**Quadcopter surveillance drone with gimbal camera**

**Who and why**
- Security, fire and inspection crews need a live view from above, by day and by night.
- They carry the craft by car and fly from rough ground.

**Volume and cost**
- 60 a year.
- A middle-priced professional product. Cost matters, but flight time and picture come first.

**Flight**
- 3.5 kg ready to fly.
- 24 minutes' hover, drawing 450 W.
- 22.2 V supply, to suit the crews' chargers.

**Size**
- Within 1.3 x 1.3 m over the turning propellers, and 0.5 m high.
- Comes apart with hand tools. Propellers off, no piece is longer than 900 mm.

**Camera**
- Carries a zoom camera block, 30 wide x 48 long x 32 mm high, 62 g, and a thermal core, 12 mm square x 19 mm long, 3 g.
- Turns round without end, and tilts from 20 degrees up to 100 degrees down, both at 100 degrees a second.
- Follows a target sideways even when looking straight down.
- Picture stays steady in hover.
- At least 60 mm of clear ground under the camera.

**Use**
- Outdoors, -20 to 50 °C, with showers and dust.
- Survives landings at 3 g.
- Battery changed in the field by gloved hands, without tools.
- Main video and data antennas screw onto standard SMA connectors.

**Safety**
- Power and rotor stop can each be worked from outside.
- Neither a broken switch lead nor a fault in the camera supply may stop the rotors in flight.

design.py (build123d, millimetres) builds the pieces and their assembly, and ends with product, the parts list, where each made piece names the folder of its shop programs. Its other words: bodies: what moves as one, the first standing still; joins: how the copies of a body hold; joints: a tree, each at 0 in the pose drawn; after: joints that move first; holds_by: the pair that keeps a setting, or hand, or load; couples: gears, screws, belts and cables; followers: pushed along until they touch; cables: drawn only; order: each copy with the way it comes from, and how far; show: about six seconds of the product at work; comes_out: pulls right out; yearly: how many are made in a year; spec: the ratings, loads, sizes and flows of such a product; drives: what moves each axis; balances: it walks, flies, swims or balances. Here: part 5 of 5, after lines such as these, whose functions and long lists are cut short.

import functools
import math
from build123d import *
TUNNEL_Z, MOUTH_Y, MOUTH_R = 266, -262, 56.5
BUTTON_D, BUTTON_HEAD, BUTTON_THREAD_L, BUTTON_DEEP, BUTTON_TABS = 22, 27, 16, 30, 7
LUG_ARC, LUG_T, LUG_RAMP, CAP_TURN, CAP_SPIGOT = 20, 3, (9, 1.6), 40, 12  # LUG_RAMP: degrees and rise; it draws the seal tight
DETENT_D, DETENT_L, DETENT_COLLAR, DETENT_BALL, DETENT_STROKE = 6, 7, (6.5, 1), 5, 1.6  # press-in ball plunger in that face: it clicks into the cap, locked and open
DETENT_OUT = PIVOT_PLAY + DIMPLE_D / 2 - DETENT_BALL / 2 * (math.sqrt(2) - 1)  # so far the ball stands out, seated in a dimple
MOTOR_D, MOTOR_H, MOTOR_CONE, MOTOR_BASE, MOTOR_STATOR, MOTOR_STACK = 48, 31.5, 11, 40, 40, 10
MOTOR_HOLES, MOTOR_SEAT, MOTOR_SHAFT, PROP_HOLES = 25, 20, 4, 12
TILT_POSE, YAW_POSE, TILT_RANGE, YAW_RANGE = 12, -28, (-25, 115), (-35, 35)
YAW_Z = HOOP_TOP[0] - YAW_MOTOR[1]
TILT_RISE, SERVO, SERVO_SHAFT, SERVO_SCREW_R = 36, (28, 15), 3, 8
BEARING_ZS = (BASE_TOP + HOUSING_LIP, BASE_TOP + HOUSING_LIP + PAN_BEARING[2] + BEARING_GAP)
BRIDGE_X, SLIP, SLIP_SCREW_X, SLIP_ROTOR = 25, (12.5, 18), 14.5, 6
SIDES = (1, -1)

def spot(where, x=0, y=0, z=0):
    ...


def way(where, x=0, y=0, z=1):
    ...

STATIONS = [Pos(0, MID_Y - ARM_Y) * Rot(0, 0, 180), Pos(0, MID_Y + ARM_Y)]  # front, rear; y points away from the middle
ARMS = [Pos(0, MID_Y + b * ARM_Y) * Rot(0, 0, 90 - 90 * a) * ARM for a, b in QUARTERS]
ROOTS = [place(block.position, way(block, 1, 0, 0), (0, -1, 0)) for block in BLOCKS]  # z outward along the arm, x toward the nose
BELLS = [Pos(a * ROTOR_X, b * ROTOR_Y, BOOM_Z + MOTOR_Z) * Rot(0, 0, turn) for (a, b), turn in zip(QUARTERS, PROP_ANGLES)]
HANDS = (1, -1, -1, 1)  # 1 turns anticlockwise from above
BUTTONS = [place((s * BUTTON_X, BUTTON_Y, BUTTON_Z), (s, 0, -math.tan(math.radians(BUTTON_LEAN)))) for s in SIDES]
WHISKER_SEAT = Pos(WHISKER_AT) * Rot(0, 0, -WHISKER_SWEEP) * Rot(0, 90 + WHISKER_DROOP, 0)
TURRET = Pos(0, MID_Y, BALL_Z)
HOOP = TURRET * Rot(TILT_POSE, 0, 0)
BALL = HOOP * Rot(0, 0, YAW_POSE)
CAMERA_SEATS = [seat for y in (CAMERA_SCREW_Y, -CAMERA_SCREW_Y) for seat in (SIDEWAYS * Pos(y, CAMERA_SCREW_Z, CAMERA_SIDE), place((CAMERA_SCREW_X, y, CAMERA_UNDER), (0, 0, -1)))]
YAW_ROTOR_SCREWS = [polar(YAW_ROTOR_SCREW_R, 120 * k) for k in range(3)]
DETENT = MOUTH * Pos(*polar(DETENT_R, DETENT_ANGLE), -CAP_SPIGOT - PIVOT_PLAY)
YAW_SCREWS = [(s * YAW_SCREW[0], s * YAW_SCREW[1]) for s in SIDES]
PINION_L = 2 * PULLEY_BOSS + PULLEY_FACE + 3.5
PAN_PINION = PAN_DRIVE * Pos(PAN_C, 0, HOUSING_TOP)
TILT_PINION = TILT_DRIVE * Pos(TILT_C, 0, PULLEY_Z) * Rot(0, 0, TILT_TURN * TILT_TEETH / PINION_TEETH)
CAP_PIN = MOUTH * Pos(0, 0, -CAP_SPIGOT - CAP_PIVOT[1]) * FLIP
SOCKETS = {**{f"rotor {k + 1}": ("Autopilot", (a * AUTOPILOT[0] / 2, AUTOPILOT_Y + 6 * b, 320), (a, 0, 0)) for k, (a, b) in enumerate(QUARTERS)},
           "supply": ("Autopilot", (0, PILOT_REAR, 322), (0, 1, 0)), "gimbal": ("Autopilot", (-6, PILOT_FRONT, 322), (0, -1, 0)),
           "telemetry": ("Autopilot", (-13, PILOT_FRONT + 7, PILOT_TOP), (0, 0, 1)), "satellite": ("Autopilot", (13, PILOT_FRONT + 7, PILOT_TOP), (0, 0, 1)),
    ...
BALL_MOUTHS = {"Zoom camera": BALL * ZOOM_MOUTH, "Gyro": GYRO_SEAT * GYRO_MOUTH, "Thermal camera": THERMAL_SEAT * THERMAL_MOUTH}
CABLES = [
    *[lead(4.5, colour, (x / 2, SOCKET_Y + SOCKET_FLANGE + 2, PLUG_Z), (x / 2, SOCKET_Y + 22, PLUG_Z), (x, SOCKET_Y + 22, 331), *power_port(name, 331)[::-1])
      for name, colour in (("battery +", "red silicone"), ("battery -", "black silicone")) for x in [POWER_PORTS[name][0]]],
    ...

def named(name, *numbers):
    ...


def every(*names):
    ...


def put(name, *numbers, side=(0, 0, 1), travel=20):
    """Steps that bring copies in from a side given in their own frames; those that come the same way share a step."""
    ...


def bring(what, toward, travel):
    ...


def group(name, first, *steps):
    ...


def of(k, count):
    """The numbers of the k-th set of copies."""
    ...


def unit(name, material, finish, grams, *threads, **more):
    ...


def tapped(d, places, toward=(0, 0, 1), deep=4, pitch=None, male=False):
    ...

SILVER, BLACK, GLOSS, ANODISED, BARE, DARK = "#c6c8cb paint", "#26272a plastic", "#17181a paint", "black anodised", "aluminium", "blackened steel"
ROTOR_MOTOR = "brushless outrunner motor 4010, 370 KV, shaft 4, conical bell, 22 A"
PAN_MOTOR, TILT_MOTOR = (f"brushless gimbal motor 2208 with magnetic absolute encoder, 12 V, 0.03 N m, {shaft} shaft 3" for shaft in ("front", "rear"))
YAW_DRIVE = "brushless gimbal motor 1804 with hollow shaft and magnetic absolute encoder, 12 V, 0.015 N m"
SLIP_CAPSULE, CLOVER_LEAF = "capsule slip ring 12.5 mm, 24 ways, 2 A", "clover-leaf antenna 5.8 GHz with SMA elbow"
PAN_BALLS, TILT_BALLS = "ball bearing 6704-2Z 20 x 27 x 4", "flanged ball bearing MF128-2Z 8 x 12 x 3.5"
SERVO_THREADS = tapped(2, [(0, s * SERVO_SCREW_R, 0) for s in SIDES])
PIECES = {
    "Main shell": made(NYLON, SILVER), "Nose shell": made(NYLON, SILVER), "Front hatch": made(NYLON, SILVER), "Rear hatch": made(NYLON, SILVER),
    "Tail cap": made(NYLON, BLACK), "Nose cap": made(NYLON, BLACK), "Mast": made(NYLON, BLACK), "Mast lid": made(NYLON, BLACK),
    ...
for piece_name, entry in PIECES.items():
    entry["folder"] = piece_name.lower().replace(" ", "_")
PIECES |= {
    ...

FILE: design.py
    "Motor bell": unit(ROTOR_MOTOR, "aluminium and steel", ANODISED, 51.9, tapped(3, [(s * PROP_HOLES / 2, 0, MOTOR_H) for s in SIDES], (0, 0, -1), 6.5)),
    "Propeller anticlockwise": unit("carbon propeller 16 x 5.4 inch, anticlockwise", "carbon fibre", "#4a4b4e plastic", 25),
    "Propeller clockwise": unit("carbon propeller 16 x 5.4 inch, clockwise", "carbon fibre", "#4a4b4e plastic", 25),
    "Pan bearing outer": unit(PAN_BALLS, "stainless steel", "steel", 3.4), "Pan bearing inner": unit(PAN_BALLS, "stainless steel", "steel", 2.4),
    "Tilt bearing outer": unit(TILT_BALLS, "stainless steel", "steel", 0.8), "Tilt bearing inner": unit(TILT_BALLS, "stainless steel", "steel", 0.4),
    "Pan motor stator": unit(PAN_MOTOR, "aluminium and copper", ANODISED, 18, SERVO_THREADS), "Pan motor rotor": unit(PAN_MOTOR, "aluminium and steel", ANODISED, 12),
    "Tilt motor stator": unit(TILT_MOTOR, "aluminium and copper", ANODISED, 18, SERVO_THREADS), "Tilt motor rotor": unit(TILT_MOTOR, "aluminium and steel", ANODISED, 12),
    "Yaw motor stator": unit(YAW_DRIVE, "aluminium and copper", ANODISED, 9, tapped(2, YAW_SCREWS, (0, 0, -1), 5)),
    "Yaw motor rotor": unit(YAW_DRIVE, "aluminium and steel", ANODISED, 7, tapped(2, YAW_ROTOR_SCREWS, deep=3.6)),
    "Pinion": unit("timing pulley GT2, 12 teeth, bore 3", "aluminium", BARE, 0.9, tapped(2, [(SERVO_SHAFT / 2, 0, PINION_L - 1.75)], (1, 0, 0), 2.7)),
    "Pan belt": unit("timing belt GT2, 2 mm pitch, 4 wide, endless, 140 long", "rubber CR", "black rubber", 0.7, flexible=True),
    "Tilt belt": unit("timing belt GT2, 2 mm pitch, 4 wide, endless, 180 long", "rubber CR", "black rubber", 0.9, flexible=True),
    "Pan circlip": unit("external circlip DIN 471 20 x 1.2", "stainless spring steel 301", "steel", 1.3, flexible=True),
    "Slip ring stator": unit(SLIP_CAPSULE, "PC", BLACK, 6, tapped(2, [(s * SLIP_SCREW_X, 0, 0) for s in SIDES], deep=3)), "Slip ring rotor": unit(SLIP_CAPSULE, "PC", BLACK, 2),
    "Zoom camera": unit("zoom camera block 10x, 12 V 3 W", "PC", "#111214 plastic", 62, *[tapped(2, [seat.position], -way(seat), 4.5) for seat in CAMERA_SEATS]),
    "Thermal camera": unit("thermal camera core 160 x 120 with video output, 3.3 V 0.2 W", "aluminium", ANODISED, 3),
    "Gyro": unit("inertial sensor module, three gyros and three accelerometers, serial output at 1 kHz, 3.3 V 0.05 W", "PC", "#303236 plastic", 1.5),
    "Lens window": unit("glass window 27 x 1", "glass", "clear", 1.4), "Thermal window": unit("germanium window 10 x 1", "germanium", "#1b1c22 paint", 0.4),
}

ROTORS = ["front left rotor", "front right rotor", "rear left rotor", "rear right rotor"]
PROPELLERS = [f"Propeller {'anticlockwise' if hand > 0 else 'clockwise'}-{HANDS[:k + 1].count(hand)}" for k, hand in enumerate(HANDS)]
BODIES = {
    "frame": ["Main shell-1"],
    **{rotor: [f"Motor bell-{k + 1}", PROPELLERS[k], f"Propeller plate-{k + 1}", *named("Propeller screw", *of(k, 2))] for k, rotor in enumerate(ROTORS)},
    "yoke": [*every("Yoke", "Yoke insert", "Pan spindle", "Spindle spacer", "Spindle screw", "Pan pulley", "Pan circlip", "Pan bearing inner", "Slip ring rotor", "Cheek plate", "Cheek screw", "Belt cover",
                    "Cover screw", "Tilt bearing outer", "Tilt motor stator", "Tilt motor screw", "Tilt belt", "Index magnet", "Turret socket", "Turret plug"), "Pan set screw-1"],
    "hoop": [*every("Tilt hoop", "Tilt pivot", "Pivot screw", "Tilt pulley", "Idler pin", "Idler screw", "Stop pin", "Tilt bearing inner", "Yaw motor stator", "Yaw motor screw"), "Tilt set screw-1"],
    "ball": every("Ball front", "Ball rear", "Ball screw", "Ball panel", "Panel insert", "Panel screw", "Yaw motor rotor", "Camera bracket", "Bracket screw", "Trim weight", "Zoom camera",
                  "Thermal camera", "Lens window", "Thermal window", "Camera screw", "Camera plug", "Gyro", "Neck seal", "Trim insert", "Trim washer", "Trim screw"),
    "pan rotor": ["Pan motor rotor-1", "Pinion-1", "Pinion set screw-1"],
    "tilt rotor": ["Tilt motor rotor-1", "Pinion-2", "Pinion set screw-2"],
    "cap": every("Nose cap", "Cap seal", "Cap insert", "Cap washer", "Cap screw"),
    "battery": every("Battery tray", "Battery", "Battery plug", "Tray insert", "Plug screw", "Battery pad", "Battery strap", "Detent body"),
    "detent": ["Detent ball-1"],
}

# Mast lid, sleeves, arm plugs, pods with their pins, and feet are bonded with epoxy; nose ring, windows and the small parts with silicone; the legs too, so that a broken one twists out.
# The laps of nose and tail, the mast's feet, the ball's seam and its panel are bedded in a sealant that stays soft; the neck's felt is oiled.
JOINS = [
    *[[copy, host, "press"] for name, host in (("Hatch insert", "Main shell-1"), ("Yoke insert", "Yoke-1"), ("Panel insert", "Ball front-1"), ("Cap insert", "Nose cap-1"), ("Board standoff", "Upper deck-1"),
                                               ("Socket insert", "Socket frame-1"), ("Stop pin", "Tilt hoop-1"), ("Tray insert", "Battery tray-1"), ("Trim insert", "Camera bracket-1")) for copy in named(name)],
    *[[copy, f"{host}-1", "press"] for copy, (host, *_) in zip(named("Signal plug"), SOCKETS.values())],
    *[[copy, host, "press"] for copy, host in zip(every("Turret plug", "Camera plug"), every("Turret socket", *BALL_MOUTHS))],
    *[[copy, "Cheek plate-1" if k else "Yoke-1", "glue"] for k, copy in enumerate(named("Turret socket"))],
    *[[copy, "Pan housing-1", "glue"] for copy in named("Pan bearing outer")],
    *[[copy, host, "tie"] for copy in named("Battery strap") for host in ("Battery-1", "Battery tray-1")],
    *[[copy, f"Pod-{k // 4 + 1}", "press"] for k, copy in enumerate(named("Pod insert"))],
    *[[copy, f"Leg saddle-{k // 2 % 2 + 1}", "press"] for k, copy in enumerate(named("Saddle insert"))],
    *[[copy, "Upper deck-1", "snap"] for copy in named("Grommet")],
    ["Tilt bearing outer-1", "Cheek plate-1", "press"], ["Tilt bearing outer-2", "Yoke-1", "press"], ["Tilt bearing inner-1", "Tilt pivot-1", "press"],
    ["Detent body-1", "Battery tray-1", "press"],
    *[[a + "-1", b + "-1", "glue"] for a, b in (("Nose ring", "Nose shell"), ("Mast lid", "Mast"), ("Satellite receiver", "Mast"), ("Autopilot pad", "Upper deck"),
                                                ("Autopilot", "Autopilot pad"), ("Battery pad", "Battery tray"), ("Slip ring rotor", "Yoke"), ("Lens window", "Ball front"),
                                                ("Thermal window", "Ball front"), ("Thermal camera", "Ball front"), ("Cap seal", "Nose cap"), ("Video processor", "Upper deck"),
                                                ("Index magnet", "Yoke"), ("Index switch", "Turret plate"), ("Gyro", "Camera bracket"), ("Whisker sleeve", "Main shell"),
                                                ("Whisker wire", "Whisker sleeve"), ("Front hatch gasket", "Main shell"), ("Rear hatch gasket", "Main shell"))],
    *[[f"{a}-{k + 1}", f"{b}-{host + 1}", "glue"] for k in range(4) for a, b, host in (("Leg", "Leg saddle", k // 2), ("Foot", "Leg", k), ("Arm tube", "Root sleeve", k), ("Pod", "Boom", k % 2),
                                                                                     ("Speed controller", "Motor plate", k), ("Wire bush", "Arm tube", k), ("Pod pin", "Pod", k),
                                                                                     ("Plug holder", "Root sleeve", k), ("Arm plug", "Plug holder", k), ("Arm socket", "Socket holder", k))],
    *[[f"{jaw} tee jaw-{k + 1}", tube, "clamp"] for k in range(4) for jaw in ("Upper", "Lower") for tube in (f"Arm tube-{k + 1}", f"Boom-{k % 2 + 1}")],
]

X, Y, Z = Vector(1, 0, 0), Vector(0, 1, 0), Vector(0, 0, 1)


def station_steps(k):
    out = way(STATIONS[k], 0, 1, 0)
    return [*group(f"saddle {k + 1}", f"Leg saddle-{k + 1}", put("Saddle insert", *of(k, 2), *of(k + 2, 2))),
            *[step for n in of(k, 2) for step in group(f"arm socket {n}", f"Socket holder-{n}", put("Arm socket", n, side=(0, 0, -1)))],
            *group(f"station {k + 1}", f"Bulkhead-{2 * k + 1}", bring(f"@saddle {k + 1}", out, 40),
                   *[bring(f"@arm socket {n}", out, 40) + bring(f"Root block-{n}", way(ROOTS[n - 1]), 50) for n in of(k, 2)], bring(f"Bulkhead-{2 * k + 2}", out, 30),
                   put("Bulkhead screw", *of(k, 16)), put("Saddle bolt", *of(k, 2), travel=45), put("Saddle nut", *of(k, 2)))]


def pod_steps(k):
    motor = [f"Motor {part}-{k + 1}" for part in ("base", "windings", "bell")]
    return [*group(f"motor {k + 1}", f"Motor plate-{k + 1}", bring(motor, Z, 20), put("Motor screw", *of(k, 4)), put("Speed controller", k + 1, travel=40)),
            *group(f"pod {k + 1}", f"Pod-{k + 1}", put("Pod insert", *of(k, 4), travel=30), bring(f"@motor {k + 1}", Z, 60), put("Motor plate screw", *of(k, 4), travel=40),
                   put("Pod lid", k + 1, travel=30), put("Lid screw", *of(k, 4)))]


def wing_steps(side):
    """Two arms and their boom go on as one, so that the wires can be drawn in first."""
    front, rear = side, side + 2
    steps = [*pod_steps(front), *pod_steps(rear)]
    for k in (front, rear):
        steps += group(f"arm {k + 1}", f"Arm tube-{k + 1}", put("Root sleeve", k + 1, side=(0, 0, -1), travel=50), put("Wire bush", k + 1, side=(0, 0, -1)),
                       put("Plug holder", k + 1, side=(0, 0, -1)), put("Arm plug", k + 1, side=(0, 0, -1)))
    clamps = [step for k in (front, rear) for step in (*put("Lower tee jaw", k + 1), *bring(f"@arm {k + 1}", way(ARMS[k], -1, 0, 0), 40), *put("Upper tee jaw", k + 1),
                                                       *put("Clamp screw", *of(k, 4), travel=30), *put("Band screw", k + 1))]
    return steps + group(f"wing {side + 1}", f"Boom-{side + 1}", bring(f"@pod {front + 1}", -Y, 70), bring(f"@pod {rear + 1}", Y, 70), put("Pod pin", front + 1, rear + 1), clamps)


TILT_SET = [["Tilt bearing outer-1", "Tilt bearing inner-1"], ["Tilt bearing outer-2", "Tilt bearing inner-2"]]
ORDER = [
    # camera ball and hoop
    *group("ball face", "Ball front-1", put("Panel insert"), put("Lens window"), put("Thermal window"), put("Thermal camera", side=(0, 0, -1), travel=45)),
    # the ball's leads are plugged before it is shut, and laid in the hoop's groove and through the pivot before these are screwed on
    *group("ball", "Camera bracket-1", put("Trim insert"), bring(["Yaw motor stator-1", "Yaw motor rotor-1"], way(BALL), 20), put("Bracket screw", travel=70), put("Zoom camera", side=(0, 1, 0), travel=50),
           put("Camera screw"), put("Gyro"), put("Trim weight"), put("Trim washer"), put("Trim screw"), put("Neck seal"), bring("@ball face", way(BALL, 0, -1, 0), 70), put("Ball screw", 1, 2, 3, 4, travel=50),
           put("Camera plug", travel=8), put("Ball rear", side=(0, 1, 0), travel=50), put("Ball screw", 5, 6, 7, 8, travel=40), put("Ball panel", side=(1, 0, 0)), put("Panel screw"),
           put("Tilt hoop", travel=75), put("Yaw motor screw"), put("Stop pin"), put("Tilt pivot"), put("Pivot screw")),
    *group("pan motor", ["Pan motor stator-1", "Pan motor rotor-1"], put("Pinion", 1), put("Pinion set screw", 1)),
    *group("slip ring", "Slip ring bridge-1", bring(["Slip ring stator-1", "Slip ring rotor-1"], Z, 50), put("Slip ring screw")),
    *group("pan base", "Pan housing-1", bring(["Pan bearing outer-1", "Pan bearing inner-1"], Z, 25), put("Bearing spacer"), put("Spindle spacer"),
           bring(["Pan bearing outer-2", "Pan bearing inner-2"], Z, 20), put("Turret plate", side=(0, 0, -1)), put("Housing screw"), put("Spacer", 5, 6), put("Bridge screw", 1, 2), put("Index switch")),
    *group("cheek", "Cheek plate-1", bring(TILT_SET[0], X, 15), bring(["Tilt motor stator-1", "Tilt motor rotor-1"], -X, 25), put("Tilt motor screw"), put("Pinion", 2), put("Pinion set screw", 2)),
    # turret: while the yoke is empty, the pan motor is locked through its roof with the belt taut, and the slip ring's leads are laid
    *group("turret", "Yoke-1", put("Yoke insert"), put("Index magnet"), put("Pan spindle"), put("Spindle screw", travel=45), bring(TILT_SET[1], -X, 15),
           bring("@pan base", Z, 45), put("Pan pulley", travel=25), put("Pan set screw", travel=8), put("Pan circlip"), bring("@pan motor", Z, 30), [{"put": ["Pan belt-1"], "in_place": "wound"}],
           put("Gimbal motor screw", travel=80), bring("@slip ring", Z, 50), put("Bridge screw", 3, 4), bring("Turret socket-1", -X, 30),
           [{"put": ["Turret plug-1"], "path": [[0, 6, 0], [-30, 0, 0], [0, 0, -80]]}],
           bring("@ball", -Z, 100), bring("@cheek", X, 30), put("Cheek screw"), put("Idler pin"), put("Idler screw"), put("Tilt pulley"), put("Tilt set screw"),
           [{"put": ["Tilt belt-1"], "in_place": "wound"}], *[bring(copy, X, 10) for copy in named("Turret socket", 2, 3, 4)], put("Turret plug", 2, 3, 4, travel=6),
           put("Belt cover"), put("Cover screw")),
    # inner frame
    *station_steps(0), *station_steps(1),
    *group("upper deck", "Upper deck-1", put("Board standoff", side=(0, 0, -1)), put("Grommet"), put("Video processor"),
           put("Power board"), put("Gimbal board"), put("Board screw"), put("Autopilot pad"), put("Autopilot")),
    *group("socket", "Socket frame-1", put("Socket insert"), put("Battery socket", side=(0, 0, -1)), put("Socket screw")),
    *group("inner frame", "Lower deck-1", put("Video radio"), put("Data radio"), put("Radio screw"), bring("@station 1", Y, 280), bring("@station 2", Y, 130), put("Spacer", 1, 2, 3, 4, side=(0, 0, -1), travel=40),
           put("Lower deck screw"), bring("@socket", Y, 30), put("Post screw", 1, 2), bring("@upper deck", Z, 40), put("Upper deck screw"), put("Post screw", 3, 4), put("Signal plug", travel=6)),
    *wing_steps(0), *wing_steps(1),
    *group("mast", "Mast-1", put("Satellite receiver"), put("Mast lid"), put("Front hatch", side=(0, 0, -1)), put("Mast screw")),
    *group("battery", "Battery tray-1", put("Tray insert"), bring(["Detent body-1", "Detent ball-1"], -Y, 15), put("Battery pad"), bring(["Battery-1", "Battery plug-1"], Z, 40), put("Plug screw"),
           [{"put": named("Battery strap"), "in_place": "tied"}]),
    *group("cap", "Nose cap-1", put("Cap insert"), put("Cap seal", side=(0, 0, -1))),
    *group("nose", "Nose shell-1", put("Nose ring", side=(0, 0, -1), travel=70),
           [{"put": ["@cap"], "from": [0, -1, 0], "travel": 20, "turn": {"at": [0, MOUTH_Y, TUNNEL_Z], "axis": [0, -1, 0], "angle": CAP_TURN}}]),
    *group("tail", "Tail cap-1", put("Antenna jack", side=(0, 0, -1)), put("Jack nut")),
    # fuselage
    {"put": ["Main shell-1"]}, *put("Hatch insert"), *put("Front hatch gasket"), *put("Rear hatch gasket"),
    *bring("@inner frame", -Y, 380), *put("Belly screw"), *put("Power button", travel=45), *put("Motor stop button", travel=45),
    *[{"put": [f"Button nut-{k + 1}"], "path": [list(way(seat) * -(BUTTON_DEEP + BUTTON_TABS)), [0, -60, 0]]} for k, seat in enumerate(BUTTONS)],
    *bring("@tail", Y, 30), *put("Tail screw", travel=60),
    *put("Leg", side=(0, 0, -1), travel=45), *put("Foot", side=(0, 0, -1)),
    *put("Damper", side=(0, 0, -1), travel=25), *bring("@turret", -Z, 50), *put("Damper screw"),
    *bring("@wing 1", way(ARMS[0], 1, 0, 0), 70), *bring("@wing 2", way(ARMS[1], 1, 0, 0), 70), *put("Arm lock screw", travel=70),
    *bring(["Antenna elbow-1", "Clover antenna stalk-1", "Clover antenna lobes-1"], Y, 20), *put("Rod antenna"), *bring(["Whisker sleeve-1", "Whisker wire-1"], way(WHISKER_SEAT), 20),
    # the cap is screwed to the tray through the front hatch; from then on both slide in and out together
    *bring("@battery", -Y, 420), *bring("@nose", -Y, 60), *put("Nose screw", travel=50),
    *[{"put": [copy], "path": [[0, 70, 0], [0, 0, 100]]} for copy in ("Cap washer-1", "Cap screw-1")],
    *bring("@mast", Z, 30), *put("Rear hatch", travel=30), *put("Hatch screw"),
    *put("Propeller anticlockwise"), *put("Propeller clockwise"), *put("Propeller plate"), *put("Propeller screw"),
]

CENTRE = list(TURRET.position)
product = {
    "name": "Surveillance quadcopter drone with gimbal camera",
    "yearly": 60,
    "pieces": PIECES,
    "bodies": BODIES,
    "joins": JOINS,
    "joints": [
        *[{"name": rotor, "type": "hinge", "on": "frame", "moves": rotor, "at": list(bell.position), "axis": [0, 0, hand]} for rotor, bell, hand in zip(ROTORS, BELLS, HANDS)],
        {"name": "pan", "type": "hinge", "on": "frame", "moves": "yoke", "at": list(spot(TURRET, 0, 0, BEARING_ZS[0])), "axis": [0, 0, 1]},
        {"name": "tilt", "type": "hinge", "on": "yoke", "moves": "hoop", "at": CENTRE, "axis": [1, 0, 0], "range": [a - TILT_POSE for a in TILT_RANGE]},
        {"name": "yaw", "type": "hinge", "on": "hoop", "moves": "ball", "at": list(spot(HOOP, 0, 0, YAW_Z + 6)), "axis": list(way(HOOP)), "range": [a - YAW_POSE for a in YAW_RANGE]},
        {"name": "pan rotor", "type": "hinge", "on": "frame", "moves": "pan rotor", "at": list(PAN_PINION.position), "axis": [0, 0, 1]},
        {"name": "tilt rotor", "type": "hinge", "on": "yoke", "moves": "tilt rotor", "at": list(TILT_PINION.position), "axis": [1, 0, 0]},
        {"name": "battery", "type": "slide", "on": "frame", "moves": "battery", "at": [0, 0, TUNNEL_Z], "axis": [0, -1, 0], "range": [0, 420], "after": {"cap": CAP_TURN}, "comes_out": True},
        {"name": "cap", "type": "hinge", "on": "battery", "moves": "cap", "at": list(spot(CAP_PIN, 0, 0, -2)), "axis": [0, -1, 0], "range": [0, CAP_TURN], "holds_by": ["Detent ball-1", "Nose cap-1"]},
        {"name": "detent", "type": "slide", "on": "battery", "moves": "detent", "at": list(spot(DETENT, 0, 0, DETENT_OUT - DETENT_BALL / 2)), "axis": [0, 1, 0], "range": [DETENT_OUT - DETENT_STROKE, DETENT_OUT]},
    ],
    "followers": [{"joint": "detent", "between": ["Detent ball-1", "Nose cap-1"], "toward": -1}],
    "couples": [{"follows": "pan rotor", "drive": "pan", "between": ["Pinion-1", "Pan pulley-1"], "belt": "Pan belt-1"},
                {"follows": "tilt rotor", "drive": "tilt", "between": ["Pinion-2", "Tilt pulley-1"], "belt": "Tilt belt-1"}],
    "drives": [
        # 370 rpm/V is 0.026 N m an ampere: 12 A lasting, 22 A at most, 6,000 rpm and 23 N under the propeller
        *[{"joint": rotor, "by": [f"Motor windings-{k + 1}", f"Motor bell-{k + 1}"], "rated": 0.3, "peak": 0.56, "speed": 36000} for k, rotor in enumerate(ROTORS)],
        {"joint": "pan", "by": ["Pan motor stator-1", "Pan motor rotor-1"], "rated": 0.11, "peak": 0.2, "speed": 120},
        {"joint": "tilt", "by": ["Tilt motor stator-1", "Tilt motor rotor-1"], "rated": 0.08, "peak": 0.15, "speed": 120},
        {"joint": "yaw", "by": ["Yaw motor stator-1", "Yaw motor rotor-1"], "rated": 0.015, "peak": 0.03, "speed": 200},
    ],
    "balances": True,
    "cables": CABLES,
    "order": ORDER,
    "show": [{"move": {**{rotor: 1080 * (k + 1) for rotor in ROTORS}, **gimbal}, "seconds": 1.5, "steady": True}
             for k, gimbal in enumerate(({"pan": 60, "tilt": 30, "yaw": 28}, {"pan": 180, "tilt": 78, "yaw": 60}, {"pan": 300, "tilt": -25, "yaw": 28}, {"pan": 360, "tilt": 0, "yaw": 0}))],
    "spec": {"grams": 3500, "volts": 22.2, "watts": 450, "run_hours": 0.4, "use": "outdoor", "celsius": [-20, 50],
             # a rotor's full thrust, and a foot's share of a landing at 3 g
             "loads": [{"on": "Motor base-1", "newtons": 23, "way": [0, 0, 1]}, {"on": "Foot-1", "newtons": 30, "way": [0, 0, 1]}]},
}
